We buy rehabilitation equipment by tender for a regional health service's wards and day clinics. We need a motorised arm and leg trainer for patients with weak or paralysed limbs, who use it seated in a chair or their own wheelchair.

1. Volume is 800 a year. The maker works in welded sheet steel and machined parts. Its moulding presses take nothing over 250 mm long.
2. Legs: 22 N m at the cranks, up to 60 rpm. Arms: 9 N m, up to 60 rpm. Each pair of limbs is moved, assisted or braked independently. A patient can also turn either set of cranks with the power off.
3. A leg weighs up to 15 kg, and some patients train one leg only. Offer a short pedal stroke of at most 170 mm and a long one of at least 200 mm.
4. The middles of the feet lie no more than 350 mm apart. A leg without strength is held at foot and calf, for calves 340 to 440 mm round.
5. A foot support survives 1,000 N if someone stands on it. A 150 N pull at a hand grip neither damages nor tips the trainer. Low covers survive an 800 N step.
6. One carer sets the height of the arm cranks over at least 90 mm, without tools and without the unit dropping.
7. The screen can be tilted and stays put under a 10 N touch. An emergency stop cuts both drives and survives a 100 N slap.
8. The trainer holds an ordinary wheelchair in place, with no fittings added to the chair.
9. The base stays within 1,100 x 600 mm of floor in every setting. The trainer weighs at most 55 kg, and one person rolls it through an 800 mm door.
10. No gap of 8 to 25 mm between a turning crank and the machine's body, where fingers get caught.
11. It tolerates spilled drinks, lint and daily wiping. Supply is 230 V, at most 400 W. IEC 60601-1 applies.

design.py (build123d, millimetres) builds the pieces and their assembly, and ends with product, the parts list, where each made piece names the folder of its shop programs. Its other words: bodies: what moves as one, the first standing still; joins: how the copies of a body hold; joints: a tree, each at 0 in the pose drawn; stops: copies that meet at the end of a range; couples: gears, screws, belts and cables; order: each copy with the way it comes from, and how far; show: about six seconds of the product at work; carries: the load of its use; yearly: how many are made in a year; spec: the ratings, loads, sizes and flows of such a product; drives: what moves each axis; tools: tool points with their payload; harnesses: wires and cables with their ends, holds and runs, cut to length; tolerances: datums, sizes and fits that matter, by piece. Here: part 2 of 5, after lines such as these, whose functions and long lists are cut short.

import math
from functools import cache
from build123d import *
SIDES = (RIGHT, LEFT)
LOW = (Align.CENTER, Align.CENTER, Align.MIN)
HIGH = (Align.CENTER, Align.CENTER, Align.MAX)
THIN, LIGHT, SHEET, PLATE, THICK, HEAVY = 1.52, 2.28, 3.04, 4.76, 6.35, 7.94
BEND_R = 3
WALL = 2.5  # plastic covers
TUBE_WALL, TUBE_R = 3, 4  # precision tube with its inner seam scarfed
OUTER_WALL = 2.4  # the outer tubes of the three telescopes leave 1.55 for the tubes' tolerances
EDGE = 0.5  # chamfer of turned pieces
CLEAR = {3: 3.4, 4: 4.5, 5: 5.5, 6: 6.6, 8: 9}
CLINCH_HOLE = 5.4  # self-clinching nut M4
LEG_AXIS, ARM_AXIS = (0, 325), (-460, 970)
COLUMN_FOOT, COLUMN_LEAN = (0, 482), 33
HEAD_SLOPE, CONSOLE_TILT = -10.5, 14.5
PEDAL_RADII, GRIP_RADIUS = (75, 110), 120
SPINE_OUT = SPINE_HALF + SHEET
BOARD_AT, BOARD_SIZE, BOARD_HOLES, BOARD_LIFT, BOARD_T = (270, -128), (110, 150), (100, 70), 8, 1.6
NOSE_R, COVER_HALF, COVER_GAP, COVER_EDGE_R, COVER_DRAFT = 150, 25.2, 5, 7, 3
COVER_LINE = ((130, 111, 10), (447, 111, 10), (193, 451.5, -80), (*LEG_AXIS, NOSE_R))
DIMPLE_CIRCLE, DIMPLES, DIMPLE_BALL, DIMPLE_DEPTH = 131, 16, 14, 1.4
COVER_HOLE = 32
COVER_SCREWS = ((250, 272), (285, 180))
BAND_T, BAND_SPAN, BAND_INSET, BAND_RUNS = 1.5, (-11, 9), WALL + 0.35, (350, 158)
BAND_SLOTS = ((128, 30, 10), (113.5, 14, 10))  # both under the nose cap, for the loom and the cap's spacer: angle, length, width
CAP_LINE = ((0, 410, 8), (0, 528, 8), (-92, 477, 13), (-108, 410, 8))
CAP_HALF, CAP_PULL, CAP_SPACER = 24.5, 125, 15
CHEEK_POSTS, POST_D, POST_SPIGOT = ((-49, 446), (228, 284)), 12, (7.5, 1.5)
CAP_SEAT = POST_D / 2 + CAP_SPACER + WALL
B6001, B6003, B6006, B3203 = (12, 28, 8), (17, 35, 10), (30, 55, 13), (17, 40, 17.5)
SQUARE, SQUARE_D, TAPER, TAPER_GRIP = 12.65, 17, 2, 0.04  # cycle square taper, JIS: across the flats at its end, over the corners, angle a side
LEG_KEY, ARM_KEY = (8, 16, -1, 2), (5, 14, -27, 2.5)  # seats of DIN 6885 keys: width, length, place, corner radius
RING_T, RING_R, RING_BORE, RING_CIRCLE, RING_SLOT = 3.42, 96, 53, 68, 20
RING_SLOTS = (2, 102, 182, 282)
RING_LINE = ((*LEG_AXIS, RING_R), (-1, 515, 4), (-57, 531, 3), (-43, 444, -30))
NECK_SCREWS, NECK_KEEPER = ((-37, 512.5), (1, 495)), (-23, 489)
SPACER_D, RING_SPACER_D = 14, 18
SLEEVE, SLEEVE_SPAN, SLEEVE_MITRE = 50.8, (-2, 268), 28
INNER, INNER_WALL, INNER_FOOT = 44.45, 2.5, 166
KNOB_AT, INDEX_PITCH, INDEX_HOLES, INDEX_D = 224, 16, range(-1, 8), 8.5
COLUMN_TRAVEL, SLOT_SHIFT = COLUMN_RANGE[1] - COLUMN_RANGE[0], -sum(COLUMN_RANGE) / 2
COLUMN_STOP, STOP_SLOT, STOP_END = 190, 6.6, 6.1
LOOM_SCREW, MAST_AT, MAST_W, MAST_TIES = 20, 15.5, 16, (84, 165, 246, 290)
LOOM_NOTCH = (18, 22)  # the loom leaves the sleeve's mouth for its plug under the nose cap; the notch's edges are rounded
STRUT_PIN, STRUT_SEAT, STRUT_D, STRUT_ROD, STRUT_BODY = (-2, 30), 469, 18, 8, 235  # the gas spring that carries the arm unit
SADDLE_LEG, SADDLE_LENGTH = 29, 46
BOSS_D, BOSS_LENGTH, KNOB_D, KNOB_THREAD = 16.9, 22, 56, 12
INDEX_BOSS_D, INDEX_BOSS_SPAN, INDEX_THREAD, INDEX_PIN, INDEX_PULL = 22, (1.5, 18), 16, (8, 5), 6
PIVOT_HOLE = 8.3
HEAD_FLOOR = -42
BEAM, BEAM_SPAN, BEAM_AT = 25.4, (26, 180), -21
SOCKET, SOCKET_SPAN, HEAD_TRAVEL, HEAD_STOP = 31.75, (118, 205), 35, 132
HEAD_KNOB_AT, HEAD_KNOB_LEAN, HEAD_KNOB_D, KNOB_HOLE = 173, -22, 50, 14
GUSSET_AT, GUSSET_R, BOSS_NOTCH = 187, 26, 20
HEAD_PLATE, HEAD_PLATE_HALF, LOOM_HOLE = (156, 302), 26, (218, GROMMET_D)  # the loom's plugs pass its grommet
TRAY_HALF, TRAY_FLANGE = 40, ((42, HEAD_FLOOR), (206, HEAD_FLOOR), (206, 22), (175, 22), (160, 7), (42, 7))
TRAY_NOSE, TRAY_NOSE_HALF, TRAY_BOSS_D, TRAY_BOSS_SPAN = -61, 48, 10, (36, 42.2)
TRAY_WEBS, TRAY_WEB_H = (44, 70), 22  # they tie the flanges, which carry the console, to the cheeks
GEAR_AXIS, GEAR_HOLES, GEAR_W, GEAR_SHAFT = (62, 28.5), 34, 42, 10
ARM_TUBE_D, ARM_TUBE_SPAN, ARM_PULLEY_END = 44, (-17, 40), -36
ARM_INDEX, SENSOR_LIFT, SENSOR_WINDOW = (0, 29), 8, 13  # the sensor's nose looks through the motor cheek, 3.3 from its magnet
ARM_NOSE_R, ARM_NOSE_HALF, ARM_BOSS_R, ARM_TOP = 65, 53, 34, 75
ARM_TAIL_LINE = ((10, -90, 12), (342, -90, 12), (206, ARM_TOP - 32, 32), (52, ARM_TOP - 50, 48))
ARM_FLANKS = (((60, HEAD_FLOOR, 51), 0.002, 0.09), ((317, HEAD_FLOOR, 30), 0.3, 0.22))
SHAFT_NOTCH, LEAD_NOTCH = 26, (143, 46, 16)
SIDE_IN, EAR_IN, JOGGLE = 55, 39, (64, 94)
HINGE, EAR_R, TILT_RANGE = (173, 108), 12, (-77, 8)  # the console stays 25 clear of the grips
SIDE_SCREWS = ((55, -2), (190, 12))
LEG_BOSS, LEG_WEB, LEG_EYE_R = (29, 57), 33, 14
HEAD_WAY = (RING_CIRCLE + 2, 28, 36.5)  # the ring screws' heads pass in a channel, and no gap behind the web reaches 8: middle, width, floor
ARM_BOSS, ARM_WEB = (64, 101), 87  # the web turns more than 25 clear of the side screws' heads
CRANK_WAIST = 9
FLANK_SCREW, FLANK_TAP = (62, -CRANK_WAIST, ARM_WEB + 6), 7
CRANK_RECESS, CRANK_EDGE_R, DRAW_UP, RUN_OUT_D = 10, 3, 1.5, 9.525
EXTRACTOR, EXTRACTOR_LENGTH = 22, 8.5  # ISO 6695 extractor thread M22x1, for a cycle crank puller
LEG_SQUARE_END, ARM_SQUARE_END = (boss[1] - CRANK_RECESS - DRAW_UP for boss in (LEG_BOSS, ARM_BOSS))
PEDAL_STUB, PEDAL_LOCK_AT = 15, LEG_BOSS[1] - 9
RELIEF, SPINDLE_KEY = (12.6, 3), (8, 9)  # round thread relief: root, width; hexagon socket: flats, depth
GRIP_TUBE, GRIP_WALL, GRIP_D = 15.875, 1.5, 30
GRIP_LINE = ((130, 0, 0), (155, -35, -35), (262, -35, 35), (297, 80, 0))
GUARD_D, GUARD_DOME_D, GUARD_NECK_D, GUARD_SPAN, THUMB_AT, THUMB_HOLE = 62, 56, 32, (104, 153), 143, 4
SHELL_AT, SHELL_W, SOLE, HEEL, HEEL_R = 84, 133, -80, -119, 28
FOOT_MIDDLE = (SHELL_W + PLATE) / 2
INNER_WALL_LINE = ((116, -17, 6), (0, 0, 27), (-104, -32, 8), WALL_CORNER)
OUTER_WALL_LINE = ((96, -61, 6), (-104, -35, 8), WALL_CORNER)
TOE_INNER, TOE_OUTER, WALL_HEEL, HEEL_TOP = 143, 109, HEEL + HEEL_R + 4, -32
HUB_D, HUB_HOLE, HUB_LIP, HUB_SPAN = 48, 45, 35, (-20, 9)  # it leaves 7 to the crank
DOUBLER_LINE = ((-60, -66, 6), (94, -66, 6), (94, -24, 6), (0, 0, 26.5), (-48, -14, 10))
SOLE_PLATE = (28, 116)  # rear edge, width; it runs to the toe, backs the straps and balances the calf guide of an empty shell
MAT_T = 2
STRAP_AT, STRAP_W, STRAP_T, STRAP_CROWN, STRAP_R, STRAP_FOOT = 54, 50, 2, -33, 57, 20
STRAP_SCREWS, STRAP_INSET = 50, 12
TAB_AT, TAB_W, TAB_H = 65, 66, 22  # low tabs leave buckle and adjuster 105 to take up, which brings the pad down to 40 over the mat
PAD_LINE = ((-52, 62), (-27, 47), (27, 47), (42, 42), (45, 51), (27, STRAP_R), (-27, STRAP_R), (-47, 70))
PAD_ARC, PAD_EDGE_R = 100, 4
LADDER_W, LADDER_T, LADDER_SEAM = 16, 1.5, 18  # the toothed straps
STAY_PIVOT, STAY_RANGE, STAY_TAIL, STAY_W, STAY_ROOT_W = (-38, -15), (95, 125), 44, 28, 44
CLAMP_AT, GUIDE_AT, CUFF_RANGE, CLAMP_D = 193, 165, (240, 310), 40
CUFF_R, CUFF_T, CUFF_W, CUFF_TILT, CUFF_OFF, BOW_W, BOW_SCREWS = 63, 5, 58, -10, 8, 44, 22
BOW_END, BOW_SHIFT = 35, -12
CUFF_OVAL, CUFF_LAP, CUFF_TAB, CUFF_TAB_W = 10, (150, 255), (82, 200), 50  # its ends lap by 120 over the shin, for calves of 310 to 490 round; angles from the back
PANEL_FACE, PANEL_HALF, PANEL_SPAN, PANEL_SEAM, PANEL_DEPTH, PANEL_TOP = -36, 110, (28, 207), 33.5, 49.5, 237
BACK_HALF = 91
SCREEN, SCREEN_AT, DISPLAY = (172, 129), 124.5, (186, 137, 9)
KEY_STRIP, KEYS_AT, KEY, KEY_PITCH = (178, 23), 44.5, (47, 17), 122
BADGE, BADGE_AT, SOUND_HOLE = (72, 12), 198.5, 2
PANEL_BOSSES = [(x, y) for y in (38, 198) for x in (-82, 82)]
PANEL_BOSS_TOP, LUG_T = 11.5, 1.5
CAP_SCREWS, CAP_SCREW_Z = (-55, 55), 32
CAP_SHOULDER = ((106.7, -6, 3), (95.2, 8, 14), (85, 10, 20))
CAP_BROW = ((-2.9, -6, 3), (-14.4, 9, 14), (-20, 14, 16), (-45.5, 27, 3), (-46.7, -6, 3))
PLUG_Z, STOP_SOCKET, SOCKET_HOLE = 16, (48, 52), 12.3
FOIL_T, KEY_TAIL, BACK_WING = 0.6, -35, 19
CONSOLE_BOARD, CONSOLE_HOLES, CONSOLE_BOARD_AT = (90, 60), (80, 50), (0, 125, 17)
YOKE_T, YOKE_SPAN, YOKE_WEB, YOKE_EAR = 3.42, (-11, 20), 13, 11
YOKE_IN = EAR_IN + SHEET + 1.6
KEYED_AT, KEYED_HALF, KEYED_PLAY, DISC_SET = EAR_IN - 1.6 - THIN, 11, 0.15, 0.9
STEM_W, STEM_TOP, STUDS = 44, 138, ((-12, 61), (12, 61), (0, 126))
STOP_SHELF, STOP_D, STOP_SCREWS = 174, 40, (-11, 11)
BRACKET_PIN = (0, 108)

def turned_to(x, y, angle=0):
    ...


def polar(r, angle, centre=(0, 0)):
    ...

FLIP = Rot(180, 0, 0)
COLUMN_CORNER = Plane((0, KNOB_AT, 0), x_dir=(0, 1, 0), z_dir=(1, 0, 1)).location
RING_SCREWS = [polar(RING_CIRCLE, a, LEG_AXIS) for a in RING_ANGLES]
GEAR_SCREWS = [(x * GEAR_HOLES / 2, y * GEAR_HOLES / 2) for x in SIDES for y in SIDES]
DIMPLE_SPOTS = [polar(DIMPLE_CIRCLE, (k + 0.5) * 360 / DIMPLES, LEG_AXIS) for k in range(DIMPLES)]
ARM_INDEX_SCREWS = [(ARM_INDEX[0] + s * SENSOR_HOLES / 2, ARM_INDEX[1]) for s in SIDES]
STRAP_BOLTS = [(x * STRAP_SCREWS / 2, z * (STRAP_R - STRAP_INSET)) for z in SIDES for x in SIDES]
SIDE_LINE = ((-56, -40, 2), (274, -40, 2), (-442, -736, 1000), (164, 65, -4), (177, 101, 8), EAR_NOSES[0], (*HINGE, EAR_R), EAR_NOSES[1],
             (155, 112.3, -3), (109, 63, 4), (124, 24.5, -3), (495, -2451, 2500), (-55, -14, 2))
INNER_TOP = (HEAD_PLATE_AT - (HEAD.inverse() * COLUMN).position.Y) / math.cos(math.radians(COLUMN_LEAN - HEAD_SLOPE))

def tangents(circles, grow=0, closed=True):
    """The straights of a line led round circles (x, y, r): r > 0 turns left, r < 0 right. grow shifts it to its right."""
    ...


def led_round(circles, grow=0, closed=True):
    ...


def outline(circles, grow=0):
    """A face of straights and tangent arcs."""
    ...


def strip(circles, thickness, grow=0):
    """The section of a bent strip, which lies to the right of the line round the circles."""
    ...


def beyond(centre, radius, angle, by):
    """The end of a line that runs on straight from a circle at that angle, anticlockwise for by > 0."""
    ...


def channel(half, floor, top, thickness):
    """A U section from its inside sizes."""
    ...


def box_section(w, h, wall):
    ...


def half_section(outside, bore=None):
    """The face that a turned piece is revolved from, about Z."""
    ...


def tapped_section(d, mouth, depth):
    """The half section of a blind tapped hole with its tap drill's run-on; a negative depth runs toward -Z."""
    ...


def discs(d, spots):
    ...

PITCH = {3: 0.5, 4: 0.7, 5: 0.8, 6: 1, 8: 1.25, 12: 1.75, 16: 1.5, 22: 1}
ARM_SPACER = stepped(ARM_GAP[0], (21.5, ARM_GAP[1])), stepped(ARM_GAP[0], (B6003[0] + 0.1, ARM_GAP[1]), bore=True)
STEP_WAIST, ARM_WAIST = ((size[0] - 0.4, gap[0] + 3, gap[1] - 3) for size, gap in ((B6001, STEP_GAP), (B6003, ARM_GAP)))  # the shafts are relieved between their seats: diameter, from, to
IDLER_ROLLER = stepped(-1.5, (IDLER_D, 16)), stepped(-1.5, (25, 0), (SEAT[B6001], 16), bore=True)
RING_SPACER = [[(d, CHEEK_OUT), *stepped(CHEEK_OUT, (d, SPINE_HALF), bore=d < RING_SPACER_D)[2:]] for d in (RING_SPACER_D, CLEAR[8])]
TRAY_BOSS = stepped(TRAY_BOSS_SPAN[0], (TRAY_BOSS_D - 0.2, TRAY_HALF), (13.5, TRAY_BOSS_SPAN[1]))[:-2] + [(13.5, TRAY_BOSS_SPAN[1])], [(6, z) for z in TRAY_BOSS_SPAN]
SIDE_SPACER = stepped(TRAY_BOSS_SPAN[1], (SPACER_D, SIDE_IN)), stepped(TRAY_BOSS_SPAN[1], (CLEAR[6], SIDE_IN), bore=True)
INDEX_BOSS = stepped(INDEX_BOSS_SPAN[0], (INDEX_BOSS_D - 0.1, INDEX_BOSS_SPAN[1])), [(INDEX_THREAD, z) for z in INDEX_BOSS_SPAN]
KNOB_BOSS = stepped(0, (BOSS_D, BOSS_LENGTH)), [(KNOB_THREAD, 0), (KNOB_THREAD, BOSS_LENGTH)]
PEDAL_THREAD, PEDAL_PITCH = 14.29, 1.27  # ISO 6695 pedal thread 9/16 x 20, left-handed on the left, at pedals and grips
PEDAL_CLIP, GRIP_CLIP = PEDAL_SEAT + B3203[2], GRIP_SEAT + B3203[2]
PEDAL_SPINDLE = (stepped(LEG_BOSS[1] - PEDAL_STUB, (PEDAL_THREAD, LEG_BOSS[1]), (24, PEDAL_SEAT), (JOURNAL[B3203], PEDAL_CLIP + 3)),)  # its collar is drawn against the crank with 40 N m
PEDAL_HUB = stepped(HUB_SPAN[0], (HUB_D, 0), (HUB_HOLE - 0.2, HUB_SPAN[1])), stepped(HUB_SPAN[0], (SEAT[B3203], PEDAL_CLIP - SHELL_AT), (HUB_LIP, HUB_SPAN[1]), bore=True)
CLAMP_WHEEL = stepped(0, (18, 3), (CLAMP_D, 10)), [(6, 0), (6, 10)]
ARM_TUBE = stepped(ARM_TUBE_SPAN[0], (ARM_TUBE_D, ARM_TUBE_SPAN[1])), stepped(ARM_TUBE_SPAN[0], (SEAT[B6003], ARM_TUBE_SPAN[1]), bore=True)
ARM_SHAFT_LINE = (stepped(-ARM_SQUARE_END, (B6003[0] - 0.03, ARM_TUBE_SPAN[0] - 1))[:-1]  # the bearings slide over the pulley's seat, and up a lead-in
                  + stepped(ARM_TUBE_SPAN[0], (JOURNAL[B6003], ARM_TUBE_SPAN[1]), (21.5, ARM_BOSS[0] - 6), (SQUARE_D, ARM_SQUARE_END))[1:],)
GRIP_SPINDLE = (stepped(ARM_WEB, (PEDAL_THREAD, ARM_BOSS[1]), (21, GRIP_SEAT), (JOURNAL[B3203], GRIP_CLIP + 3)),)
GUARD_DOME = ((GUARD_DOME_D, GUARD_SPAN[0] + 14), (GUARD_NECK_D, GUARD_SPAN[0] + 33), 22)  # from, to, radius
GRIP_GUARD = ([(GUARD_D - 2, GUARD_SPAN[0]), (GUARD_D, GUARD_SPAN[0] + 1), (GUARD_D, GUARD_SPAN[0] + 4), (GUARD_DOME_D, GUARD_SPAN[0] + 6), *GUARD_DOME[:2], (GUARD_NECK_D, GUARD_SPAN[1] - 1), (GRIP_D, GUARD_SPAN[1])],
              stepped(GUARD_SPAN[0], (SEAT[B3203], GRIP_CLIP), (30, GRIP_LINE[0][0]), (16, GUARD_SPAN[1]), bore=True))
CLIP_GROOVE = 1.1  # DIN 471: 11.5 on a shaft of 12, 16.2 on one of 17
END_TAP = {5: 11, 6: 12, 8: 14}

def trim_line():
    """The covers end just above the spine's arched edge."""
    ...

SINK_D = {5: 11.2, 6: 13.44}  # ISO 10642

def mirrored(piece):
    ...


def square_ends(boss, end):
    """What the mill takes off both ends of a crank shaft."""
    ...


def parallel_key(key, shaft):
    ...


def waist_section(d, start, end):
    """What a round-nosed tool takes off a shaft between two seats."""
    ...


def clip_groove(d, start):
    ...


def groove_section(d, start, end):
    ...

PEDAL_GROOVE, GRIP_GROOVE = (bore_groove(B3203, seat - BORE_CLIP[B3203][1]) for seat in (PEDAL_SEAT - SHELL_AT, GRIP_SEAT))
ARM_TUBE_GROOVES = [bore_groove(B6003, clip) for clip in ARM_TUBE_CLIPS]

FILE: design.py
def plain_turned(contours):
    with BuildPart() as piece:
        revolve(half_section(*contours))
    return piece.part


def make_idler_roller():
    return plain_turned(IDLER_ROLLER)


# ---------------------------------------------------------------- leg housing
@cache
def cover_body(wall=0, past=0):
    """A leg cover's outside before trimming, or with wall its inside; past lengthens the rim."""
    grow = past * math.tan(math.radians(COVER_DRAFT)) - wall
    with BuildPart(mode=Mode.PRIVATE) as body:
        extrude(Pos(0, 0, COVER_GAP - past) * outline(COVER_LINE, grow), COVER_HALF - COVER_GAP - wall + past, taper=COVER_DRAFT)
        fillet(body.faces().sort_by(Axis.Z)[-1].edges(), COVER_EDGE_R - wall)
        with Locations(*[(*at, COVER_HALF + DIMPLE_BALL - DIMPLE_DEPTH) for at in DIMPLE_SPOTS]):
            Sphere(DIMPLE_BALL + wall, rotation=(90, 0, 0), mode=Mode.SUBTRACT)
    return body.part


def make_right_leg_cover():
    with BuildPart() as cover:
        add(cover_body())
        add(cover_body(WALL, 1), mode=Mode.SUBTRACT)
        with BuildSketch():
            with Locations(trim_line().arc_center):
                Circle(trim_line().radius)
            add(discs(COVER_HOLE, [LEG_AXIS]) + discs(RING_SPACER_D + 1, RING_SCREWS) + discs(CLEAR[4], COVER_SCREWS))
        extrude(amount=SPINE_OUT, mode=Mode.SUBTRACT)
    return cover.part


def make_left_leg_cover():
    return mirrored(make_right_leg_cover())


def make_rim_band():
    spans = tangents(COVER_LINE)
    rear, front = spans[1][1] + (spans[1][0] - spans[1][1]).normalized() * BAND_RUNS[0], spans[3][0] + (spans[3][1] - spans[3][0]).normalized() * BAND_RUNS[1]
    with BuildPart() as band:
        extrude(Pos(0, 0, BAND_SPAN[0]) * strip([(rear.X, rear.Y, 0), *COVER_LINE[2:], (front.X, front.Y, 0)], BAND_T, -BAND_INSET - BAND_T), BAND_SPAN[1] - BAND_SPAN[0])
        for angle, length, width in BAND_SLOTS:
            with BuildSketch(Plane(LEG_AXIS, x_dir=(0, 0, 1), z_dir=polar(1, angle))):
                SlotOverall(length, width, rotation=90)
            extrude(amount=NOSE_R, mode=Mode.SUBTRACT)
    return band.part


def cap_body(wall=0):
    """The nose cap's outside before it is fitted to housing and column, or with wall its inside."""
    pull = Plane(CHEEK_POSTS[0], x_dir=(0, 0, 1), z_dir=polar(1, CAP_PULL))
    with BuildPart(mode=Mode.PRIVATE) as body:
        extrude(outline(CAP_LINE, -wall), CAP_HALF + 5, both=True)
        for s in SIDES:
            split(bisect_by=Plane((*CHEEK_POSTS[0], s * (CAP_HALF - wall)), z_dir=Vector(0, 0, -s) - pull.z_dir * 0.025))
        fillet([e for f in body.faces() if abs(f.normal_at().Z) > 0.9 for e in f.edges()], 4 - wall)
        revolve(pull * half_section([(9 + 2 * wall, CAP_SEAT - wall), (11.5 + 2 * wall, 80)]), Axis(pull.origin, pull.z_dir), mode=Mode.SUBTRACT)  # screw well
    return body.part


def cap_seat():
    """The housing's nose and the column's front, which the cap is cut to."""
    with BuildPart(mode=Mode.PRIVATE) as seat:
        with BuildSketch():
            with Locations(LEG_AXIS):
                Circle(NOSE_R + 0.3)
            with Locations(turned_to(*COLUMN_FOOT, COLUMN_LEAN) * Pos(-SLEEVE / 2 - 0.5, 0)):
                Rectangle(NOSE_R, 2 * NOSE_R, align=(Align.MIN, Align.CENTER))
        extrude(amount=NOSE_R, both=True)
    return seat.part


def make_nose_cap():
    with BuildPart() as cap:
        add(cap_body())
        add([cap_body(WALL), cap_seat()], mode=Mode.SUBTRACT)
        with Locations(Plane(CHEEK_POSTS[0], z_dir=polar(1, CAP_PULL))):
            Cylinder(CLEAR[4] / 2, CAP_SEAT + 1, align=LOW, mode=Mode.SUBTRACT)
    return cap.part


# ---------------------------------------------------------------- column
def make_ring_plate():
    with BuildPart() as plate:
        with BuildSketch():
            add(outline(RING_LINE))
            add(discs(2 * RING_BORE, [LEG_AXIS]) + discs(CLEAR[8], NECK_SCREWS) + discs(9, [NECK_KEEPER]), mode=Mode.SUBTRACT)
            for angle in RING_SLOTS:  # the lean is set at the works; eight M8 at 25 N m hold it by friction, on faces left bare
                SlotArc(Edge.make_three_point_arc(*[polar(RING_CIRCLE, angle + k * RING_SLOT / 2, LEG_AXIS) for k in (-1, 0, 1)]), CLEAR[8], mode=Mode.SUBTRACT)
        extrude(amount=RING_T)
    return plate.part


def make_ring_spacer():
    return plain_turned(RING_SPACER)


def make_nut_plate():
    pin = tuple((turned_to(*COLUMN_FOOT, COLUMN_LEAN) * Pos(*STRUT_PIN)).position)
    with BuildPart() as plate:
        with BuildSketch():
            add(outline([(*NECK_SCREWS[0], 6.9), (*NECK_KEEPER, 5.8), (*NECK_SCREWS[1], 10), (-15, 520, 8)]))
            add(discs(8, NECK_SCREWS) + discs(4, [NECK_KEEPER]) + discs(PIVOT_HOLE, [pin]), mode=Mode.SUBTRACT)
        extrude(amount=HEAVY)
    return plate.part


def on_column(at):
    spot = (turned_to(*COLUMN_FOOT, COLUMN_LEAN).inverse() * Pos(*at)).position
    return spot.X, spot.Y


def make_sleeve():
    with BuildPart() as sleeve:
        extrude(Plane.XZ.offset(-SLEEVE_SPAN[1]) * box_section(SLEEVE, SLEEVE, OUTER_WALL), SLEEVE_SPAN[1] + SLEEVE)
        split(bisect_by=Plane((0, SLEEVE_SPAN[0]), z_dir=polar(1, 90 - SLEEVE_MITRE)))
        with Locations(*map(on_column, NECK_SCREWS)):
            Hole(CLEAR[8] / 2)
        with Locations(on_column(NECK_KEEPER)):
            Hole(CLEAR[4] / 2)
        with Locations(STRUT_PIN):  # the ring plates keep the gas spring's pin in
            Hole(STRUT_ROD / 2 + 0.05)
        with Locations((0, COLUMN_STOP)):
            Cylinder(3, SLEEVE, align=HIGH, mode=Mode.SUBTRACT)
        with Locations(Location((0, LOOM_SCREW, 0), (0, 90, 0))):
            Cylinder(CLEAR[4] / 2, SLEEVE, align=LOW, mode=Mode.SUBTRACT)
        with Locations(Location((0, LOOM_NOTCH[0], 0), (0, -90, 0))):
            Cylinder(LOOM_NOTCH[1] / 2, SLEEVE, align=LOW, mode=Mode.SUBTRACT)
        with Locations(COLUMN_CORNER):
            Cylinder(INDEX_BOSS_D / 2, SLEEVE, align=LOW, mode=Mode.SUBTRACT)
    return sleeve.part


def make_loom_mast():
    wall = SLEEVE / 2 - OUTER_WALL - LIGHT
    line = [(wall, LOOM_SCREW - 9, 0), (wall - BEND_R, LOOM_SCREW + 10, BEND_R), (MAST_AT + LIGHT + BEND_R, LOOM_SCREW + 27, -BEND_R - LIGHT), (MAST_AT, MAST_TIES[-1] + 8, 0)]
    with BuildPart() as mast:  # carries the loom up into the inner column, clear of its lower edge
        extrude(strip(line, LIGHT), MAST_W / 2, both=True)
        with BuildSketch(Plane.YZ.offset(MAST_AT)):
            with Locations(*[(y, s * MAST_W / 2) for y in MAST_TIES for s in SIDES]):
                RectangleRounded(5, 6, 1)
        extrude(amount=LIGHT, mode=Mode.SUBTRACT)
        with Locations(Location((0, LOOM_SCREW, 0), (0, 90, 0))):
            Hole(CLINCH_HOLE / 2)
    return mast.part


def make_saddle():
    half = SLEEVE / 2
    with BuildPart() as saddle:
        section = strip([(half, half - SADDLE_LEG, 0), (half - TUBE_R, half - TUBE_R, TUBE_R), (half - SADDLE_LEG, half, 0)], SHEET)
        extrude(Plane.XZ.offset(-KNOB_AT) * section, SADDLE_LENGTH / 2, both=True)
        fillet([e for axis in (Axis.X, Axis.Z) for e in saddle.faces().sort_by(axis)[0].edges().sort_by(SortBy.LENGTH)[:2]], 4)
        with Locations(COLUMN_CORNER):
            Cylinder(INDEX_BOSS_D / 2, SLEEVE, align=LOW, mode=Mode.SUBTRACT)
    return saddle.part


def make_knob_boss():
    return plain_turned(KNOB_BOSS)


def make_index_boss():
    return plain_turned(INDEX_BOSS)


INNER_TIP = INNER_TOP + INNER / 2 * math.tan(math.radians(COLUMN_LEAN - HEAD_SLOPE))


def make_inner_column():
    with BuildPart() as column:
        extrude(Plane.XZ.offset(-INNER_FOOT) * box_section(INNER, INNER, INNER_WALL), -INNER_TOP)
        split(bisect_by=Plane((0, INNER_TOP), z_dir=polar(-1, 90 + HEAD_SLOPE - COLUMN_LEAN)))
        with Locations(*[Pos(0, k * INDEX_PITCH) * COLUMN_CORNER for k in INDEX_HOLES]):
            Cylinder(INDEX_D / 2, INNER, align=LOW, mode=Mode.SUBTRACT)
        with BuildSketch():
            with Locations((0, COLUMN_STOP + SLOT_SHIFT)):
                SlotOverall(COLUMN_TRAVEL + STOP_END, STOP_SLOT, rotation=90)
        extrude(amount=-INNER, mode=Mode.SUBTRACT)
        with Locations(Location((0, INNER_TIP - 1, 0), (0, -90, 0))):  # for the head knob's boss
            Cylinder(BOSS_NOTCH / 2, INNER, align=LOW, mode=Mode.SUBTRACT)
    return column.part


def make_strut_seat():
    with BuildPart() as seat:  # welded across the inner column's open top
        with BuildSketch():
            RectangleRounded(16, INNER - 2 * INNER_WALL, 1)
            Circle(4, mode=Mode.SUBTRACT)
        extrude(amount=HEAVY)
    return seat.part


def make_head_plate():
    with BuildPart() as plate:
        with BuildSketch():
            with Locations((sum(HEAD_PLATE) / 2, 0)):
                RectangleRounded(HEAD_PLATE[1] - HEAD_PLATE[0], 2 * HEAD_PLATE_HALF, 4)
            with Locations((LOOM_HOLE[0], 0)):
                Circle(LOOM_HOLE[1] / 2, mode=Mode.SUBTRACT)
            with Locations((HEAD_KNOB_AT, 0)):
                SlotOverall(BOSS_NOTCH - 1, BOSS_D + 0.1, mode=Mode.SUBTRACT)
        extrude(amount=SHEET)
    return plate.part


def make_head_gusset():
    with BuildPart() as gusset:
        with BuildSketch():
            Circle(GUSSET_R)
            Rectangle(2 * GUSSET_R, GUSSET_R, align=(Align.CENTER, Align.MIN), mode=Mode.SUBTRACT)
        extrude(amount=SHEET)
    return gusset.part


def make_head_socket():
    with BuildPart() as socket:
        extrude(Plane.YZ.offset(SOCKET_SPAN[0]) * Pos(BEAM_AT, 0) * box_section(SOCKET, SOCKET, OUTER_WALL), SOCKET_SPAN[1] - SOCKET_SPAN[0])
        for x, d in ((HEAD_KNOB_AT, KNOB_HOLE), (HEAD_STOP, 6)):
            with Locations(Location((x, BEAM_AT, 0), (90, 0, 0))):
                Cylinder(d / 2, SOCKET, align=LOW, mode=Mode.SUBTRACT)
    return socket.part


# ---------------------------------------------------------------- arm head
def make_head_beam():
    with BuildPart() as beam:
        extrude(Plane.YZ.offset(BEAM_SPAN[0]) * Pos(BEAM_AT, 0) * box_section(BEAM, BEAM, TUBE_WALL), BEAM_SPAN[1] - BEAM_SPAN[0])
        with BuildSketch(Plane.XZ.offset(-BEAM_AT)):
            with Locations((HEAD_STOP - HEAD_TRAVEL / 2, 0)):
                SlotOverall(HEAD_TRAVEL + STOP_END, STOP_SLOT)
        extrude(amount=BEAM, mode=Mode.SUBTRACT)
    return beam.part


def make_arm_tray():
    flat, (start, end) = TRAY_HALF - SHEET - BEND_R, (TRAY_FLANGE[0][0], TRAY_FLANGE[1][0])
    with BuildPart() as tray:
        extrude(Plane.ZY.offset(-end) * channel(TRAY_HALF - SHEET, HEAD_FLOOR + SHEET, ARM_TOP, SHEET), end - start)
        with BuildSketch() as flange:
            Polygon(*TRAY_FLANGE, align=None)
            fillet(flange.vertices().filter_by_position(Axis.Y, 0, ARM_TOP), 5)
        extrude(amount=TRAY_HALF, both=True, mode=Mode.INTERSECT)
        with BuildSketch(Plane.XZ.offset(-HEAD_FLOOR)):
            with Locations((TRAY_NOSE, 0)):
                Rectangle(start - TRAY_NOSE, 2 * flat - 4, align=(Align.MIN, Align.CENTER))
                RectangleRounded(start - 4 - TRAY_NOSE, 2 * TRAY_NOSE_HALF, 6, align=(Align.MIN, Align.CENTER))
        extrude(amount=-SHEET)
        with BuildSketch(Plane.XZ.offset(-HEAD_FLOOR)):  # the column's socket slides in this fork
            with Locations((end, 0)):
                for front, width in ((SOCKET_SPAN[0], SOCKET), (HEAD_PLATE[0], 2 * HEAD_PLATE_HALF)):
                    RectangleRounded(2 * (end - front + HEAD_TRAVEL + 4), width + 3, 4)
        extrude(amount=-SHEET, mode=Mode.SUBTRACT)
        with Locations(*SIDE_SCREWS):
            Hole(TRAY_BOSS_D / 2)
    return tray.part


def make_tray_web():
    with BuildPart() as web:
        with BuildSketch() as plate:
            Rectangle(TRAY_HALF - BEAM / 2 - 2 * SHEET, TRAY_WEB_H, align=(Align.CENTER, Align.MIN))
            chamfer(plate.vertices().group_by(Axis.Y)[0], BEND_R)
        extrude(amount=SHEET)
    return web.part


def make_tray_boss():
    return plain_turned(TRAY_BOSS)

def make_motor_cheek():
    floor = HEAD_FLOOR + SHEET
    with BuildPart() as cheek:
        with BuildSketch():
            add(outline([(-30, floor + 2, 2), (72, floor + 2, 2), (77, -4, -3), (83, 7, 3), (80, 47, 6), (43, 47, 6), (-20, 27, 12)]))
            add(discs(ARM_TUBE_D + 0.2, [(0, 0)]) + discs(3, ARM_INDEX_SCREWS), mode=Mode.SUBTRACT)
            RectangleRounded(SENSOR_WINDOW, ARM_INDEX[1] + SENSOR_WINDOW / 2, 1, align=(Align.CENTER, Align.MIN), mode=Mode.SUBTRACT)
            with Locations(GEAR_AXIS):
                SlotCenterToCenter(3, 22.4, mode=Mode.SUBTRACT)
                Rectangle(GEAR_SHAFT + 2, GEAR_W, align=(Align.CENTER, Align.MIN), mode=Mode.SUBTRACT)
                with Locations(*GEAR_SCREWS):
                    SlotCenterToCenter(2, CLEAR[4], mode=Mode.SUBTRACT)
        extrude(amount=SHEET)
    return cheek.part


def make_tube_cheek():
    floor = HEAD_FLOOR + SHEET
    with BuildPart() as cheek:  # a cradle for the bearing tube
        with BuildSketch():
            add(outline([(-30, floor + 2, 2), (72, floor + 2, 2), (72, -15, 2), (40, -7, -6), (28, 8, 4), (-28, 8, 4)]))
            Circle(ARM_TUBE_D / 2 + 0.1, mode=Mode.SUBTRACT)
        extrude(amount=SHEET)
    return cheek.part


def make_bearing_tube():
    with BuildPart() as tube:  # bored right through after welding; two circlips are the bearings' shoulders
        revolve(half_section(*ARM_TUBE))
        revolve([groove_section(*groove) for groove in ARM_TUBE_GROOVES], mode=Mode.SUBTRACT)
    return tube.part


def make_arm_spacer():
    return plain_turned(ARM_SPACER)


def make_arm_shaft():
    with BuildPart() as shaft:
        revolve(half_section(*ARM_SHAFT_LINE))
        revolve(waist_section(*ARM_WAIST), mode=Mode.SUBTRACT)
        add([square_ends(ARM_BOSS[0], ARM_SQUARE_END), parallel_key(ARM_KEY, B6003[0])], mode=Mode.SUBTRACT)
        revolve([clip_groove(16.2, ARM_PULLEY_END - CLIP_GROOVE), *[tapped_section(8, s * ARM_SQUARE_END, -s * END_TAP[8]) for s in SIDES]], mode=Mode.SUBTRACT)
    return shaft.part


def flanked(profile, flanks, wall):
    """A side profile between pairs of flat flanks: (point, narrowing along X, narrowing along Y)."""
    with BuildPart(mode=Mode.PRIVATE) as block:
        extrude(profile, 2 * SIDE_IN, both=True)
        for (x, y, z), along, up in flanks:
            for s in SIDES:
                split(bisect_by=Plane((x, y, s * z), z_dir=(-along, -up, -s)).offset(wall))
    return block.part


def creases(part, floor):
    """The sharp edges of a body above its floor."""
    def sharp(edge):
        one, other = [f.normal_at(edge @ 0.5) for f in part.faces() if any(edge.is_same(e) for e in f.edges())]
        return one.dot(other) < 0.99
    return [e for e in part.edges() if e.bounding_box().max.Y > floor and sharp(e)]


@cache
def arm_cover_body(wall=0, past=0):
    """The arm cover's outside, or with wall its inside: a drum round the crank, a raised boss and a tapering tail."""
    low = HEAD_FLOOR - 30
    def arch(r):
        return outline([(-r - 3.5 + wall, low, 0), (r + 3.5 - wall, low, 0), (0, 0, r - wall)])
    drum = flanked(arch(ARM_NOSE_R), [((0, HEAD_FLOOR, ARM_NOSE_HALF), 0, 0.05)], wall)
    boss = flanked(arch(ARM_BOSS_R), [((0, HEAD_FLOOR, ARM_NOSE_HALF + 1.7), 0, 0.045)], wall)
    tail = flanked(outline(ARM_TAIL_LINE, -wall), ARM_FLANKS, wall)
    tail = tail.split(Plane.ZX.offset(low))
    tail = tail.fillet(80 - wall, [e for e in creases(tail, HEAD_FLOOR) if e.length > 100 and abs((e % 0).Y) > 0.85 and e.center().X > 100])
    with BuildPart(mode=Mode.PRIVATE) as body:
        add(drum.fillet(8 - wall, creases(drum, HEAD_FLOOR)))
        add(tail.fillet(9 - wall, creases(tail, HEAD_FLOOR)))
        add(boss.fillet(3 - wall, creases(boss, HEAD_FLOOR)))
        split(bisect_by=Plane.ZX.offset(HEAD_FLOOR - past))
    return body.part


def make_arm_cover():
    with BuildPart() as cover:
        add(arm_cover_body())
        add(arm_cover_body(WALL, 1), mode=Mode.SUBTRACT)
        with BuildSketch():  # notches behind the side plates
            SlotCenterPoint((0, HEAD_FLOOR), (0, 0), SHAFT_NOTCH)
            add(discs(SPACER_D + 0.5, SIDE_SCREWS))
        extrude(amount=SIDE_IN, both=True, mode=Mode.SUBTRACT)
        with BuildSketch():
            SlotCenterPoint((LEAD_NOTCH[0], HEAD_FLOOR), LEAD_NOTCH[:2], LEAD_NOTCH[2])
        extrude(amount=SIDE_IN, mode=Mode.SUBTRACT)
    return cover.part


def make_right_side_plate():
    joggle = [(SIDE_IN, HEAD_FLOOR - 1, 0), (SIDE_IN - BEND_R, JOGGLE[0] - 1, BEND_R), (EAR_IN + SHEET + BEND_R, JOGGLE[1] + 1, -BEND_R - SHEET), (EAR_IN, HINGE[1] + 2 * EAR_R, 0)]
    with BuildPart() as form:
        extrude(Plane.ZY * strip(joggle, -1), ARM_TAIL_LINE[1][0], both=True)
        extrude(outline(SIDE_LINE), 2 * SIDE_IN, mode=Mode.INTERSECT)
    with BuildPart() as plate:
        add(Solid.thicken(Shell([face for face in form.faces() if face.normal_at().Z > 0.5]), SHEET))
        Hole(SHAFT_NOTCH / 2)
        with Locations(*SIDE_SCREWS):
            Hole(CLEAR[6] / 2)
        with Locations(HINGE):
            Hole(PIVOT_HOLE / 2)
    return plate.part


def make_left_side_plate():
    return mirrored(make_right_side_plate())


def make_side_spacer():
    return plain_turned(SIDE_SPACER)


# ---------------------------------------------------------------- cranks and grips
def crank_line(boss, waist, eye, first, last):
    """A crank's outline: a round boss, a slim waist and an eye that runs from first to last."""
    blend = 40
    near, far = (math.sqrt((r + blend + 0.1) ** 2 - (waist + blend) ** 2) for r in (boss, eye))
    half = [(near, -waist - blend, -blend), (first - far, -waist - blend, -blend), *([(first, 0, eye)] if last > first else [])]
    return [(0, 0, boss), *half, (last, 0, eye), *[(x, -y, r) for x, y, r in half[::-1]]]


LEG_CRANK_LINE = crank_line(15, CRANK_WAIST, LEG_EYE_R, *PEDAL_RADII)
ARM_CRANK_LINE = crank_line(15, CRANK_WAIST, 12, GRIP_RADIUS, GRIP_RADIUS)
SQUARE_HOLE = SQUARE - TAPER_GRIP - 2 * DRAW_UP * math.tan(math.radians(TAPER))  # at the floor of the recess


def crank(line, boss, web, eyes):
    floor = boss[1] - CRANK_RECESS
    with BuildPart() as part:
        extrude(Pos(0, 0, web) * outline(line), boss[1] - web)
        with Locations((0, 0, boss[0])):
            Cylinder(line[0][2], web - boss[0], align=LOW)
        fillet(part.faces().sort_by(Axis.Z)[-1].edges(), CRANK_EDGE_R)
        for z in (boss[0], floor):
            flats = SQUARE_HOLE + 2 * (floor - z) * math.tan(math.radians(TAPER))
            with BuildSketch(Plane.XY.offset(z)):
                RectangleRounded(flats, flats, 1)
        loft(ruled=True, mode=Mode.SUBTRACT)
        with Locations((0, 0, boss[1])):
            Cylinder((EXTRACTOR - PITCH[EXTRACTOR]) / 2, CRANK_RECESS, align=HIGH, mode=Mode.SUBTRACT)
            Cylinder(EXTRACTOR / 2, EXTRACTOR_LENGTH, align=HIGH, mode=Mode.SUBTRACT)
        with Locations(*[(x, 0, web) for x in eyes]):
            Hole(PEDAL_THREAD / 2)
    return part.part


def make_leg_crank():
    with BuildPart() as part:
        add(crank(LEG_CRANK_LINE, LEG_BOSS, LEG_WEB, PEDAL_RADII))
        with Locations((HEAD_WAY[0], 0, HEAD_WAY[2])):
            Box(HEAD_WAY[1], 4 * LEG_EYE_R, HEAD_WAY[2] - LEG_WEB, align=HIGH, mode=Mode.SUBTRACT)
        with Locations(*[Location((x, 0, PEDAL_LOCK_AT), (-90, 0, 0)) for x in PEDAL_RADII]):  # a set screw locks the spindle for pedalling backward
            Cylinder(2.5, LEG_EYE_R, align=LOW, mode=Mode.SUBTRACT)
    return part.part


def make_left_leg_crank():
    return make_leg_crank()  # tapped left-handed


def make_arm_crank():
    with BuildPart() as part:
        add(crank(ARM_CRANK_LINE, ARM_BOSS, ARM_WEB, [GRIP_RADIUS]))
        revolve(Location(FLANK_SCREW, (90, 0, 0)) * tapped_section(5, 0, -FLANK_TAP), Axis(FLANK_SCREW, (0, 1, 0)), mode=Mode.SUBTRACT)
    return part.part


def make_left_arm_crank():
    return make_arm_crank()  # tapped left-handed


def spindle(line, collar, clip):
    (root, width), (flats, depth), end = RELIEF, SPINDLE_KEY, line[-1][1]
    with BuildPart() as part:
        revolve(half_section(line))
        revolve([clip_groove(16.2, clip), half_section([(0.1, end - depth - 3.5), (flats, end - depth - 2), (flats, end)])], mode=Mode.SUBTRACT)
        with BuildSketch(Plane.XZ):
            with Locations((root / 2, collar - width / 2)):
                SlotOverall(2 * width, width, align=(Align.MIN, Align.CENTER))
        revolve(mode=Mode.SUBTRACT)
        extrude(hexagon(flats + 0.05, end), -depth, mode=Mode.SUBTRACT)
    return part.part


def make_grip_spindle():
    return spindle(*GRIP_SPINDLE, ARM_BOSS[1], GRIP_CLIP)


def make_left_grip_spindle():
    return make_grip_spindle()  # threaded left-handed


def along_grip(start, outside, inside):
    with BuildPart() as tube:
        with BuildSketch(Plane.XY.offset(start)):
            Circle(outside / 2)
            Circle(inside / 2, mode=Mode.SUBTRACT)
        sweep(path=Plane.ZY * Wire(led_round([(start, 0, 0), *GRIP_LINE[1:]], closed=False)))
    return tube.part


def make_grip_tube():
    with BuildPart() as tube:
        add(along_grip(GRIP_LINE[0][0], GRIP_TUBE, GRIP_TUBE - 2 * GRIP_WALL))
        with Locations(Location((0, 0, THUMB_AT), (0, 90, 0))):  # the thumb screw's point seats in it
            Hole(THUMB_HOLE / 2)
    return tube.part


def make_grip_guard():
    outside, bore = ([(d / 2, z) for d, z in line] for line in GRIP_GUARD)
    dome = GRIP_GUARD[0].index(GUARD_DOME[1])
    with BuildPart() as guard:  # the grip's hub, on a double-row ball bearing
        with BuildSketch(Plane.XZ):
            with BuildLine():
                Polyline(*outside[dome:], *bore[::-1], *outside[:dome])
                RadiusArc(outside[dome], outside[dome - 1], GUARD_DOME[2])
            make_face()
        revolve()
        revolve(groove_section(*GRIP_GROOVE), mode=Mode.SUBTRACT)
        with Locations(Location((0, 0, THUMB_AT), (0, 90, 0))):
            Cylinder(2.5, GUARD_D, align=LOW, mode=Mode.SUBTRACT)
    return guard.part


# ---------------------------------------------------------------- pedals and calf guides
def make_pedal_spindle():
    return spindle(*PEDAL_SPINDLE, LEG_BOSS[1], PEDAL_CLIP)


def make_left_pedal_spindle():
    return make_pedal_spindle()  # threaded left-handed


def make_pedal_hub():
    with BuildPart() as hub:
        revolve(half_section(*PEDAL_HUB))
        revolve(groove_section(*PEDAL_GROOVE), mode=Mode.SUBTRACT)
    return hub.part


def stay_slot(width):
    swing = (STAY_RANGE[0] + 0.35, sum(STAY_RANGE) / 2, STAY_RANGE[1] - 0.35)
    with BuildSketch(mode=Mode.PRIVATE) as slot:  # limits the calf stay
        SlotArc(Edge.make_three_point_arc(*[polar(-STAY_TAIL, a, STAY_PIVOT) for a in swing]), width)
    return slot.sketch


def make_shell_doubler():
    with BuildPart() as doubler:  # leads the foot's overhang into the hub
        with BuildSketch():
            add(outline(DOUBLER_LINE))
            add([*discs(HUB_HOLE, [(0, 0)]), *discs(CLEAR[8], [STAY_PIVOT]), stay_slot(STOP_SLOT + 1)], mode=Mode.SUBTRACT)
        extrude(amount=PLATE)
    return doubler.part


def make_right_foot_shell():
    turn = SHEET + BEND_R
    foot = SOLE + turn
    with BuildPart() as shell:
        with BuildSketch(Plane.XZ.offset(-SOLE)):
            Polygon((WALL_HEEL, turn), (TOE_INNER, turn), (TOE_INNER, 3 * turn), (TOE_OUTER, SHELL_W - turn), (WALL_HEEL, SHELL_W - turn), (WALL_HEEL, SHELL_W - turn - 2),
                    (HEEL + HEEL_R, SHELL_W - turn - 2), (HEEL + HEEL_R, turn + 2), (WALL_HEEL, turn + 2), align=None)
        extrude(amount=-SHEET)
        for toe, top, wall, root, way in ((TOE_INNER, INNER_WALL_LINE, 0, turn, -1), (TOE_OUTER, OUTER_WALL_LINE, SHELL_W - SHEET, SHELL_W - turn, 1)):
            side = extrude(Pos(0, 0, wall) * outline([(WALL_HEEL, foot, 0), (toe, foot, 0), *top]), SHEET)
            revolve(side.faces().sort_by(Axis.Y)[0], Axis((0, foot, root), (way, 0, 0)), 90)
        with BuildSketch(Plane.ZY.offset(-HEEL)) as heel:
            with Locations((SHELL_W / 2, SOLE + HEEL_R)):
                Rectangle(SHELL_W - 2 * turn - 4, HEEL_TOP - SOLE - HEEL_R, align=(Align.CENTER, Align.MIN))
            fillet(heel.vertices().group_by(Axis.Y)[-1], 10)
        back = extrude(amount=-SHEET)
        revolve(back.faces().sort_by(Axis.Y)[0], Axis((HEEL + HEEL_R, SOLE + HEEL_R, 0), (0, 0, 1)), 90)
        with BuildSketch():
            add([*discs(HUB_HOLE, [(0, 0)]), *discs(PIVOT_HOLE, [STAY_PIVOT]), stay_slot(STOP_SLOT)])
        extrude(amount=SHEET, dir=(0, 0, 1), mode=Mode.SUBTRACT)
        with BuildSketch(Plane.XZ.offset(-SOLE)):
            add(discs(CLEAR[5], [(TAB_AT + x, FOOT_MIDDLE + z) for x, z in STRAP_BOLTS]))
        extrude(amount=-SHEET, mode=Mode.SUBTRACT)
    return shell.part


def make_left_foot_shell():
    return mirrored(make_right_foot_shell())


def make_sole_plate():
    rear, half = SOLE_PLATE[0] + 5, SOLE_PLATE[1] / 2 - 5
    with BuildPart() as plate:
        with BuildSketch():
            add(outline([(rear, -half, 5), (TOE_INNER - 7, -half, 5), (TOE_OUTER - 6, half, 5), (rear, half, 5)]))
            add(discs(CLEAR[5], [(TAB_AT + x, z) for x, z in STRAP_BOLTS]), mode=Mode.SUBTRACT)
        extrude(amount=HEAVY)
    return plate.part


def make_sole_mat():
    half = SHELL_W - FOOT_MIDDLE - 8
    with BuildPart() as mat:
        with BuildSketch():
            add(outline([(WALL_HEEL + 8, 6 - half, 6), (TOE_INNER - 9, 6 - half, 6), (TOE_OUTER - 7, half - 6, 6), (WALL_HEEL + 8, half - 6, 6)]))
            with Locations((TAB_AT, -half)):
                RectangleRounded(TAB_W + 4, 2 * STRAP_FOOT + 6, 3, mode=Mode.SUBTRACT)
            with Locations((TAB_AT + TAB_W / 2, half)):
                RectangleRounded(2 * TAB_W + 4, 2 * STRAP_FOOT + 6, 3, mode=Mode.SUBTRACT)
        extrude(amount=MAT_T)
    return mat.part


STRAP_FLOOR = SOLE + SHEET + STRAP_T - STRAP_CROWN


def make_instep_strap():
    with BuildPart() as strap:  # the pad's back, which carries buckle and adjuster
        with BuildSketch(Plane.XY.rotated((-PAD_ARC / 2, 0, 0))):
            with Locations((0, STRAP_R + STRAP_T / 2)):
                Rectangle(STRAP_W, STRAP_T)
        revolve(axis=Axis.X, revolution_arc=PAD_ARC)
    return strap.part


def make_tab_strap():
    with BuildPart() as tab:  # clamped to the sole; a toothed strap is sewn to it
        section = strip([(STRAP_R - STRAP_FOOT, STRAP_FLOOR, 0), (STRAP_R - 2, STRAP_FLOOR + 2, 2), (STRAP_R, STRAP_FLOOR + TAB_H, 0)], STRAP_T)
        extrude(Plane.ZY * section, TAB_W / 2, both=True)
        with BuildSketch(Plane.XZ.offset(-STRAP_FLOOR)):
            add(discs(CLEAR[5], STRAP_BOLTS))
        extrude(amount=STRAP_T, mode=Mode.SUBTRACT)
    return tab.part


def make_strap_clamp():
    with BuildPart() as clamp:
        with BuildSketch():
            RectangleRounded(TAB_W, 16, 4)
            add(discs(CLEAR[5], [(s * STRAP_SCREWS / 2, 0) for s in SIDES]), mode=Mode.SUBTRACT)
        extrude(amount=THIN)
    return clamp.part


def make_instep_pad():
    with BuildPart() as pad:
        with BuildSketch(Plane.XY.rotated((-PAD_ARC / 2, 0, 0))) as section:
            Polygon(*PAD_LINE, align=None)
            fillet(section.vertices(), PAD_EDGE_R)
            with Locations((0, STRAP_R)):  # the adjuster's tongue slides in this pocket
                Trapezoid(LADDER_W + 3, 2 * LADDER_T + 0.4, 75, rotation=180, mode=Mode.SUBTRACT)
        revolve(axis=Axis.X, revolution_arc=PAD_ARC)
    return pad.part


def make_calf_stay():
    with BuildPart() as stay:
        with BuildSketch():
            add(outline([(-STAY_TAIL, 0, 9), (0, 0, STAY_W / 2), (CLAMP_AT, 0, STAY_W / 2), (0, (STAY_ROOT_W - STAY_W) / 2, STAY_ROOT_W / 2)]))
            add(discs(PIVOT_HOLE, [(0, 0)]) + discs(6, [(-STAY_TAIL, 0), (GUIDE_AT, 0)]) + discs(CLEAR[6], [(CLAMP_AT, 0)]), mode=Mode.SUBTRACT)
        extrude(amount=THICK)
    return stay.part


def make_calf_slider():
    low, high = GUIDE_AT - CUFF_RANGE[1], CLAMP_AT - CUFF_RANGE[0]
    with BuildPart() as slider:
        with BuildSketch():
            half, top = STAY_W / 2 - 6, BOW_W / 2 - 8
            add(outline([(low - 6, -half, 6), (-50, -half - 26, -20), (-top, BOW_SHIFT - 4, 6), (top, BOW_SHIFT - half, 6), (top, BOW_SHIFT + 4, 6), (-45, half, 6), (low - 6, half, 6)]))
            with Locations(((low + high) / 2, 0)):
                Rectangle(high - low + STOP_END, STOP_SLOT, mode=Mode.SUBTRACT)
            add(discs(5, [polar(s * BOW_SCREWS / 2, CUFF_TILT, (0, BOW_SHIFT)) for s in SIDES]), mode=Mode.SUBTRACT)
        extrude(amount=PLATE)
    return slider.part


CUFF_CENTRE = (STAY_W / 2 + 4, CUFF_R + CUFF_OFF)
SHIN, UNDER_R, OVER_R = (CUFF_CENTRE[0] - CUFF_OVAL, CUFF_CENTRE[1]), CUFF_R - 1.5 * CUFF_T - 0.6, CUFF_R - 0.5 * CUFF_T  # the inner radii of the two ends
CUFF_LINE = [beyond(SHIN, OVER_R, CUFF_LAP[0], -3), (*SHIN, OVER_R), (*CUFF_CENTRE, CUFF_R - CUFF_T), (*SHIN, UNDER_R), beyond(SHIN, UNDER_R, CUFF_LAP[1], 3)]


def make_calf_bow():
    with BuildPart() as bow:  # it unscrews with its cuff
        section = strip([(-CUFF_CENTRE[0], 0, 0), (CUFF_CENTRE[0], CUFF_R, CUFF_R), (*CUFF_CENTRE, CUFF_R), beyond(CUFF_CENTRE, CUFF_R, BOW_END, 8)], PLATE)
        extrude(Plane.YZ * section, BOW_W / 2, both=True)
        with Locations(*[Pos(s * BOW_SCREWS / 2, 0, -PLATE) * FLIP for s in SIDES]):
            CounterSinkHole(CLEAR[5] / 2, SINK_D[5] / 2, PLATE, counter_sink_angle=90)
    return bow.part


def make_cuff():
    with BuildPart() as cuff:  # padded wrap with a loop face, closed by a hook tab
        extrude(Plane.YZ * strip(CUFF_LINE, CUFF_T), CUFF_W / 2, both=True)
    return cuff.part


def make_clamp_wheel():
    return plain_turned(CLAMP_WHEEL)


# ---------------------------------------------------------------- console
def make_yoke():
    with BuildPart() as yoke:
        extrude(Plane.ZY.offset(-YOKE_SPAN[1]) * Rot(0, 0, 180) * channel(YOKE_IN, -YOKE_WEB, YOKE_EAR, YOKE_T), YOKE_SPAN[1] - YOKE_SPAN[0])
        ear = [(0, 0, YOKE_EAR), (YOKE_SPAN[1] - 4, 4, 4), (YOKE_SPAN[1], 2 * YOKE_WEB, 0), (YOKE_SPAN[0], 2 * YOKE_WEB, 0)]
        extrude(outline(ear), SIDE_IN, both=True, mode=Mode.INTERSECT)
        Hole(PIVOT_HOLE / 2)
    return yoke.part


def make_keyed_washer():
    """Its flat lies under the yoke's web, so that springs, nut and bolt all turn with the console and only the friction washers slip."""
    corners = [(s * (KEYED_HALF - 1), YOKE_WEB - KEYED_PLAY - 1, 1) for s in SIDES]
    with BuildPart() as washer:
        extrude(outline([(0, 0, KEYED_HALF), *corners]), THIN)
        Hole(PIVOT_HOLE / 2)
    return washer.part


def make_console_stem():
    foot = YOKE_WEB + YOKE_T
    with BuildPart() as stem:
        with BuildSketch() as face:
            with Locations((0, foot)):
                Rectangle(STEM_W, STEM_TOP - foot, align=(Align.CENTER, Align.MIN))
            fillet(face.vertices().group_by(Axis.Y)[-1], 12)
            add(discs(CLEAR[6], STUDS) + discs(4, [BRACKET_PIN]), mode=Mode.SUBTRACT)
        extrude(amount=PLATE)
    return stem.part


def panel_body(wall=0, past=0):
    """The console front's outside, or with wall its inside."""
    (low, top), faces = PANEL_SPAN, []
    for z, side, end in ((wall, 7.5 + 0.4 * wall, 0.9 + wall), (7 + 0.4 * wall, 0.75 + wall, 0.75 + wall), (PANEL_DEPTH + past, wall, wall)):
        half = [(BACK_HALF - 0.2 * side, low + end), (PANEL_HALF - side, low + end + (PANEL_HALF - BACK_HALF - 0.8 * side) * 0.37), (PANEL_HALF - side, top - end)]
        faces.append(Face(Wire.make_polygon([(x, y, z) for x, y in [*half, *[(-x, y) for x, y in half[::-1]]]])))
    with BuildPart(mode=Mode.PRIVATE) as body:
        loft(faces, ruled=True)
    return body.part


def back_bevels(inset=0):
    """The planes in which the console's rear corners slope."""
    return [Plane((s * PANEL_HALF, 0, PANEL_SEAM), z_dir=(-s * (PANEL_DEPTH - PANEL_SEAM), 0, BACK_HALF - PANEL_HALF)).offset(inset) for s in SIDES]


def moulded_console_front():
    with BuildPart() as front:
        add(panel_body())
        add(panel_body(WALL, 1), mode=Mode.SUBTRACT)
        for bevel in back_bevels():
            split(bisect_by=bevel)
        with BuildSketch():
            with Locations((0, SCREEN_AT)):
                RectangleRounded(SCREEN[0] + 3, SCREEN[1] + 3, 3)
        extrude(amount=WALL, taper=30, mode=Mode.SUBTRACT)
        with BuildSketch():
            with Locations((0, KEYS_AT)):
                SlotOverall(KEY_STRIP[0] + 0.6, KEY_STRIP[1] + 0.6)
            with Locations((0, BADGE_AT)):
                SlotOverall(*BADGE)
        extrude(amount=FOIL_T, mode=Mode.SUBTRACT)
        with Locations((0, KEYS_AT)):
            Cylinder(SOUND_HOLE / 2, WALL, align=LOW, mode=Mode.SUBTRACT)
        with Locations((KEY_TAIL, KEYS_AT)):  # for the key foil's socket
            Box(14, 7, WALL, align=LOW, mode=Mode.SUBTRACT)
        with Locations(*[(*at, WALL) for at in PANEL_BOSSES]):
            Cone(3.9, 3.7, PANEL_BOSS_TOP - WALL, align=LOW)
            Cylinder(2, PANEL_BOSS_TOP - WALL, align=LOW, mode=Mode.SUBTRACT)
    return front.part


def make_console_front():
    with BuildPart() as front:
        add(moulded_console_front())
        with Locations(Location((0, PANEL_SPAN[0], PLUG_Z), (90, 0, 0))):
            Cylinder(SOCKET_HOLE / 2, 10, mode=Mode.SUBTRACT)
        with Locations(*[CAP_SEAT_PLANE * Pos(x, -CAP_SCREW_Z) for x in CAP_SCREWS]):
            Cylinder(CLEAR[3] / 2, 10, mode=Mode.SUBTRACT)
    return front.part


CAP_SEAT_PLANE = Location((0, PANEL_SPAN[1] - 0.87, 0), (-91, 0, 0))


def console_cap_body(wall=0):
    """The top cap's outside, or with wall its inside: Z is up from its seat, and -Y is back."""
    with BuildPart(mode=Mode.PRIVATE) as body:
        extrude(Plane.XZ * outline([*CAP_SHOULDER, *[(-x, z, r) for x, z, r in CAP_SHOULDER[::-1]]], -wall), 2 * PANEL_DEPTH, both=True)
        extrude(Plane.YZ * outline(CAP_BROW, -wall), 2 * PANEL_HALF, both=True, mode=Mode.INTERSECT)
        split(bisect_by=Plane.XY)
        for s in SIDES:  # the front's bevels run on into the shoulders
            split(bisect_by=Plane((s * (PANEL_HALF - 7.4), 0, 0), z_dir=(-s, -1, -0.05)).offset(wall))
            split(bisect_by=Plane((s * (BACK_HALF - 0.4), -PANEL_DEPTH, 0), z_dir=(s * (PANEL_SEAM - PANEL_DEPTH), PANEL_HALF - BACK_HALF, -0.8)).offset(wall))
    return body.part


def make_console_cap():
    with BuildPart() as cap:
        add(console_cap_body())
        add(console_cap_body(WALL), mode=Mode.SUBTRACT)
        with Locations(*[(x, -CAP_SCREW_Z) for x in CAP_SCREWS]):
            Cone(2.9, 3.2, PANEL_TOP - PANEL_SPAN[1] - 1, align=LOW)
            Cone(1.25, 1.15, 7.5, align=LOW, mode=Mode.SUBTRACT)
    return cap.part


def make_console_back():
    slope = math.degrees(math.atan2(PANEL_DEPTH - PANEL_SEAM, PANEL_HALF - BACK_HALF))
    knee = (BACK_HALF - (BEND_R + THIN) * math.tan(math.radians(slope / 2)), PANEL_DEPTH - THIN - BEND_R)
    tip = Vector(polar(BEND_R, 90 - slope, knee)) + Vector(polar(BACK_WING, -slope))
    low, top = PANEL_SPAN[0] + WALL + 0.7, PANEL_SPAN[1] - WALL - 0.7
    with BuildPart() as back:
        extrude(Plane.XZ.offset(-top) * strip([(tip.X, tip.Y, 0), (*knee, BEND_R), (-knee[0], knee[1], BEND_R), (-tip.X, tip.Y, 0)], THIN), top - low)
        for s in SIDES:  # the wings follow the front's bevelled lower corners
            with BuildSketch(Plane((s * tip.X, low, tip.Y), x_dir=(0, 1, 0), z_dir=(polar(s, 90 - slope)[0], 0, polar(1, 90 - slope)[1]))):
                Polygon((0, 0), (7, 0), (0, s * BACK_WING), align=None)
            extrude(amount=2 * THIN, both=True, mode=Mode.SUBTRACT)
        with BuildSketch():
            add(discs(CLEAR[3], PANEL_BOSSES) + discs(6, STUDS) + discs(SOCKET_HOLE, [STOP_SOCKET]))
        extrude(amount=PANEL_DEPTH, mode=Mode.SUBTRACT)
    return back.part


BRACKET_AT = PANEL_DEPTH + PLATE
STOP_AT = (-3, STOP_SHELF, BRACKET_AT + 19)


def make_stop_bracket():
    face = BRACKET_AT + LIGHT
    with BuildPart() as bracket:
        section = strip([(STOP_AT[2] + 17, STOP_SHELF - LIGHT, 0), (face + BEND_R, STOP_SHELF - LIGHT - BEND_R, BEND_R), (face, BRACKET_PIN[1] - 7, 0)], LIGHT)
        extrude(Plane.ZY * section, STEM_W / 2, both=True)
        for at, d in ((STUDS[2], CLEAR[6]), (BRACKET_PIN, 4.2)):
            with Locations((*at, BRACKET_AT)):
                Hole(d / 2)
        with Locations(*[Pos(STOP_AT) * Location((x, 0, 0), (90, 0, 0)) for x in STOP_SCREWS]):
            Hole(CLEAR[4] / 2)
    return bracket.part


def bare_board(size, pitch, rows):
    with BuildPart() as board:
        with BuildSketch():
            Rectangle(*size)
            with GridLocations(*pitch, 2, rows):
                Circle(1.6, mode=Mode.SUBTRACT)
        extrude(amount=BOARD_T)
    return board.part


def make_drive_board():
    return bare_board(BOARD_SIZE, BOARD_HOLES, 3)


def make_console_board():
    return bare_board(CONSOLE_BOARD, CONSOLE_HOLES, 2)


# ---------------------------------------------------------------- standard parts
KEY_FLATS = {3: 2, 4: 2.5, 5: 3, 6: 4, 8: 5}
NUT_FLATS = {3: 5.5, 4: 7, 5: 8, 6: 10, 8: 13}
BUTTON_HEAD = {3: (5.7, 1.65), 4: (7.6, 2.2), 5: (9.5, 2.75), 6: (10.5, 3.3), 8: (14, 4.4)}


def hexagon(flats, z=0):
    return Face(Wire.make_polygon([(*polar(flats / math.sqrt(3), 60 * k), z) for k in range(6)]))


def shank(d, length):
    return [(0.8 * d, -length), (d, 0.1 * d - length)]


def dome(d, z, height, top=0):
    """The half section of a dome that stands on z."""
    arc = Edge.make_three_point_arc((d / 2, 0, z), (0.33 * d + 0.17 * top, 0, z + 0.62 * height), (top / 2, 0, z + height))
    rest = [(top / 2, 0, z + height), *([(0, 0, z + height)] if top else []), (0, 0, z), (d / 2, 0, z)]
    return Face(Wire([arc, *Wire.make_polygon(rest, close=False).edges()]))


@cache
def button_screw(d, length):
    head, height = BUTTON_HEAD[d]
    with BuildPart() as screw:
        revolve([half_section([*shank(d, length), (d, 0), (head, 0), (head, 0.15 * height)]), dome(head, 0.15 * height, 0.85 * height, 0.45 * head)])
        extrude(hexagon(KEY_FLATS[d], height), -0.65 * height, mode=Mode.SUBTRACT)
    return screw.part


def cap_screw(d, length):
    with BuildPart() as screw:
        revolve(half_section([*shank(d, length), (d, 0), (1.7 * d, 0), (1.7 * d, d - EDGE), (1.7 * d - 2 * EDGE, d)]))
        extrude(hexagon(0.8 * d, d), -0.55 * d, mode=Mode.SUBTRACT)
    return screw.part


def countersunk_screw(d, length):
    with BuildPart() as screw:
        revolve(half_section([*shank(d, length), (d, -0.62 * d), (2.24 * d, 0)]))
        extrude(hexagon(KEY_FLATS[d]), -0.4 * d, mode=Mode.SUBTRACT)
    return screw.part


def set_screw(d, length):
    with BuildPart() as screw:
        revolve(half_section([*shank(d, length), (d, 0)]))
        extrude(hexagon(d / 2), -0.45 * d, mode=Mode.SUBTRACT)
    return screw.part


def tapping_screw():
    return plain_turned(([(0.6, -9.5), (2.9, -7.2), (2.9, 0), (5.5, 0), (5.5, 1.4), (3.6, 2.4)],))


@cache
def ring(bore, d, height):
    with BuildPart() as part:
        Cylinder(d / 2, height, align=LOW)
        if bore:
            Hole(bore / 2)
    return part.part


def toothed_washer():
    with BuildPart() as washer:
        add(ring(4.3, 8, 0.8))
        with PolarLocations(4, 8):
            Box(1.8, 1.2, 2, mode=Mode.SUBTRACT)
    return washer.part


def nut(d, height, crown=0):
    with BuildPart() as part:
        extrude(hexagon(NUT_FLATS[d]), height)
        Cylinder(0.46 * NUT_FLATS[d], height + crown, align=LOW)
        Hole(d / 2)
    return part.part


def clinch_nut():
    return plain_turned(([(CLINCH_HOLE, -0.9), (CLINCH_HOLE, 0), (7.9, 0), (7.9, 2)], [(4, -0.9), (4, 2)]))


LOCK_NUT_DEPTH = 12  # DIN 986 M8; its locking ring ends at 9.5


def dome_nut(d, depth=None):
    with BuildPart() as part:
        extrude(hexagon(NUT_FLATS[d]), 0.8 * d)
        Cylinder(0.47 * NUT_FLATS[d], 1.25 * d, align=LOW)
        with Locations((0, 0, 1.25 * d)):
            Sphere(0.46 * NUT_FLATS[d])
        Cylinder(d / 2, depth or 1.2 * d, align=LOW, mode=Mode.SUBTRACT)
    return part.part
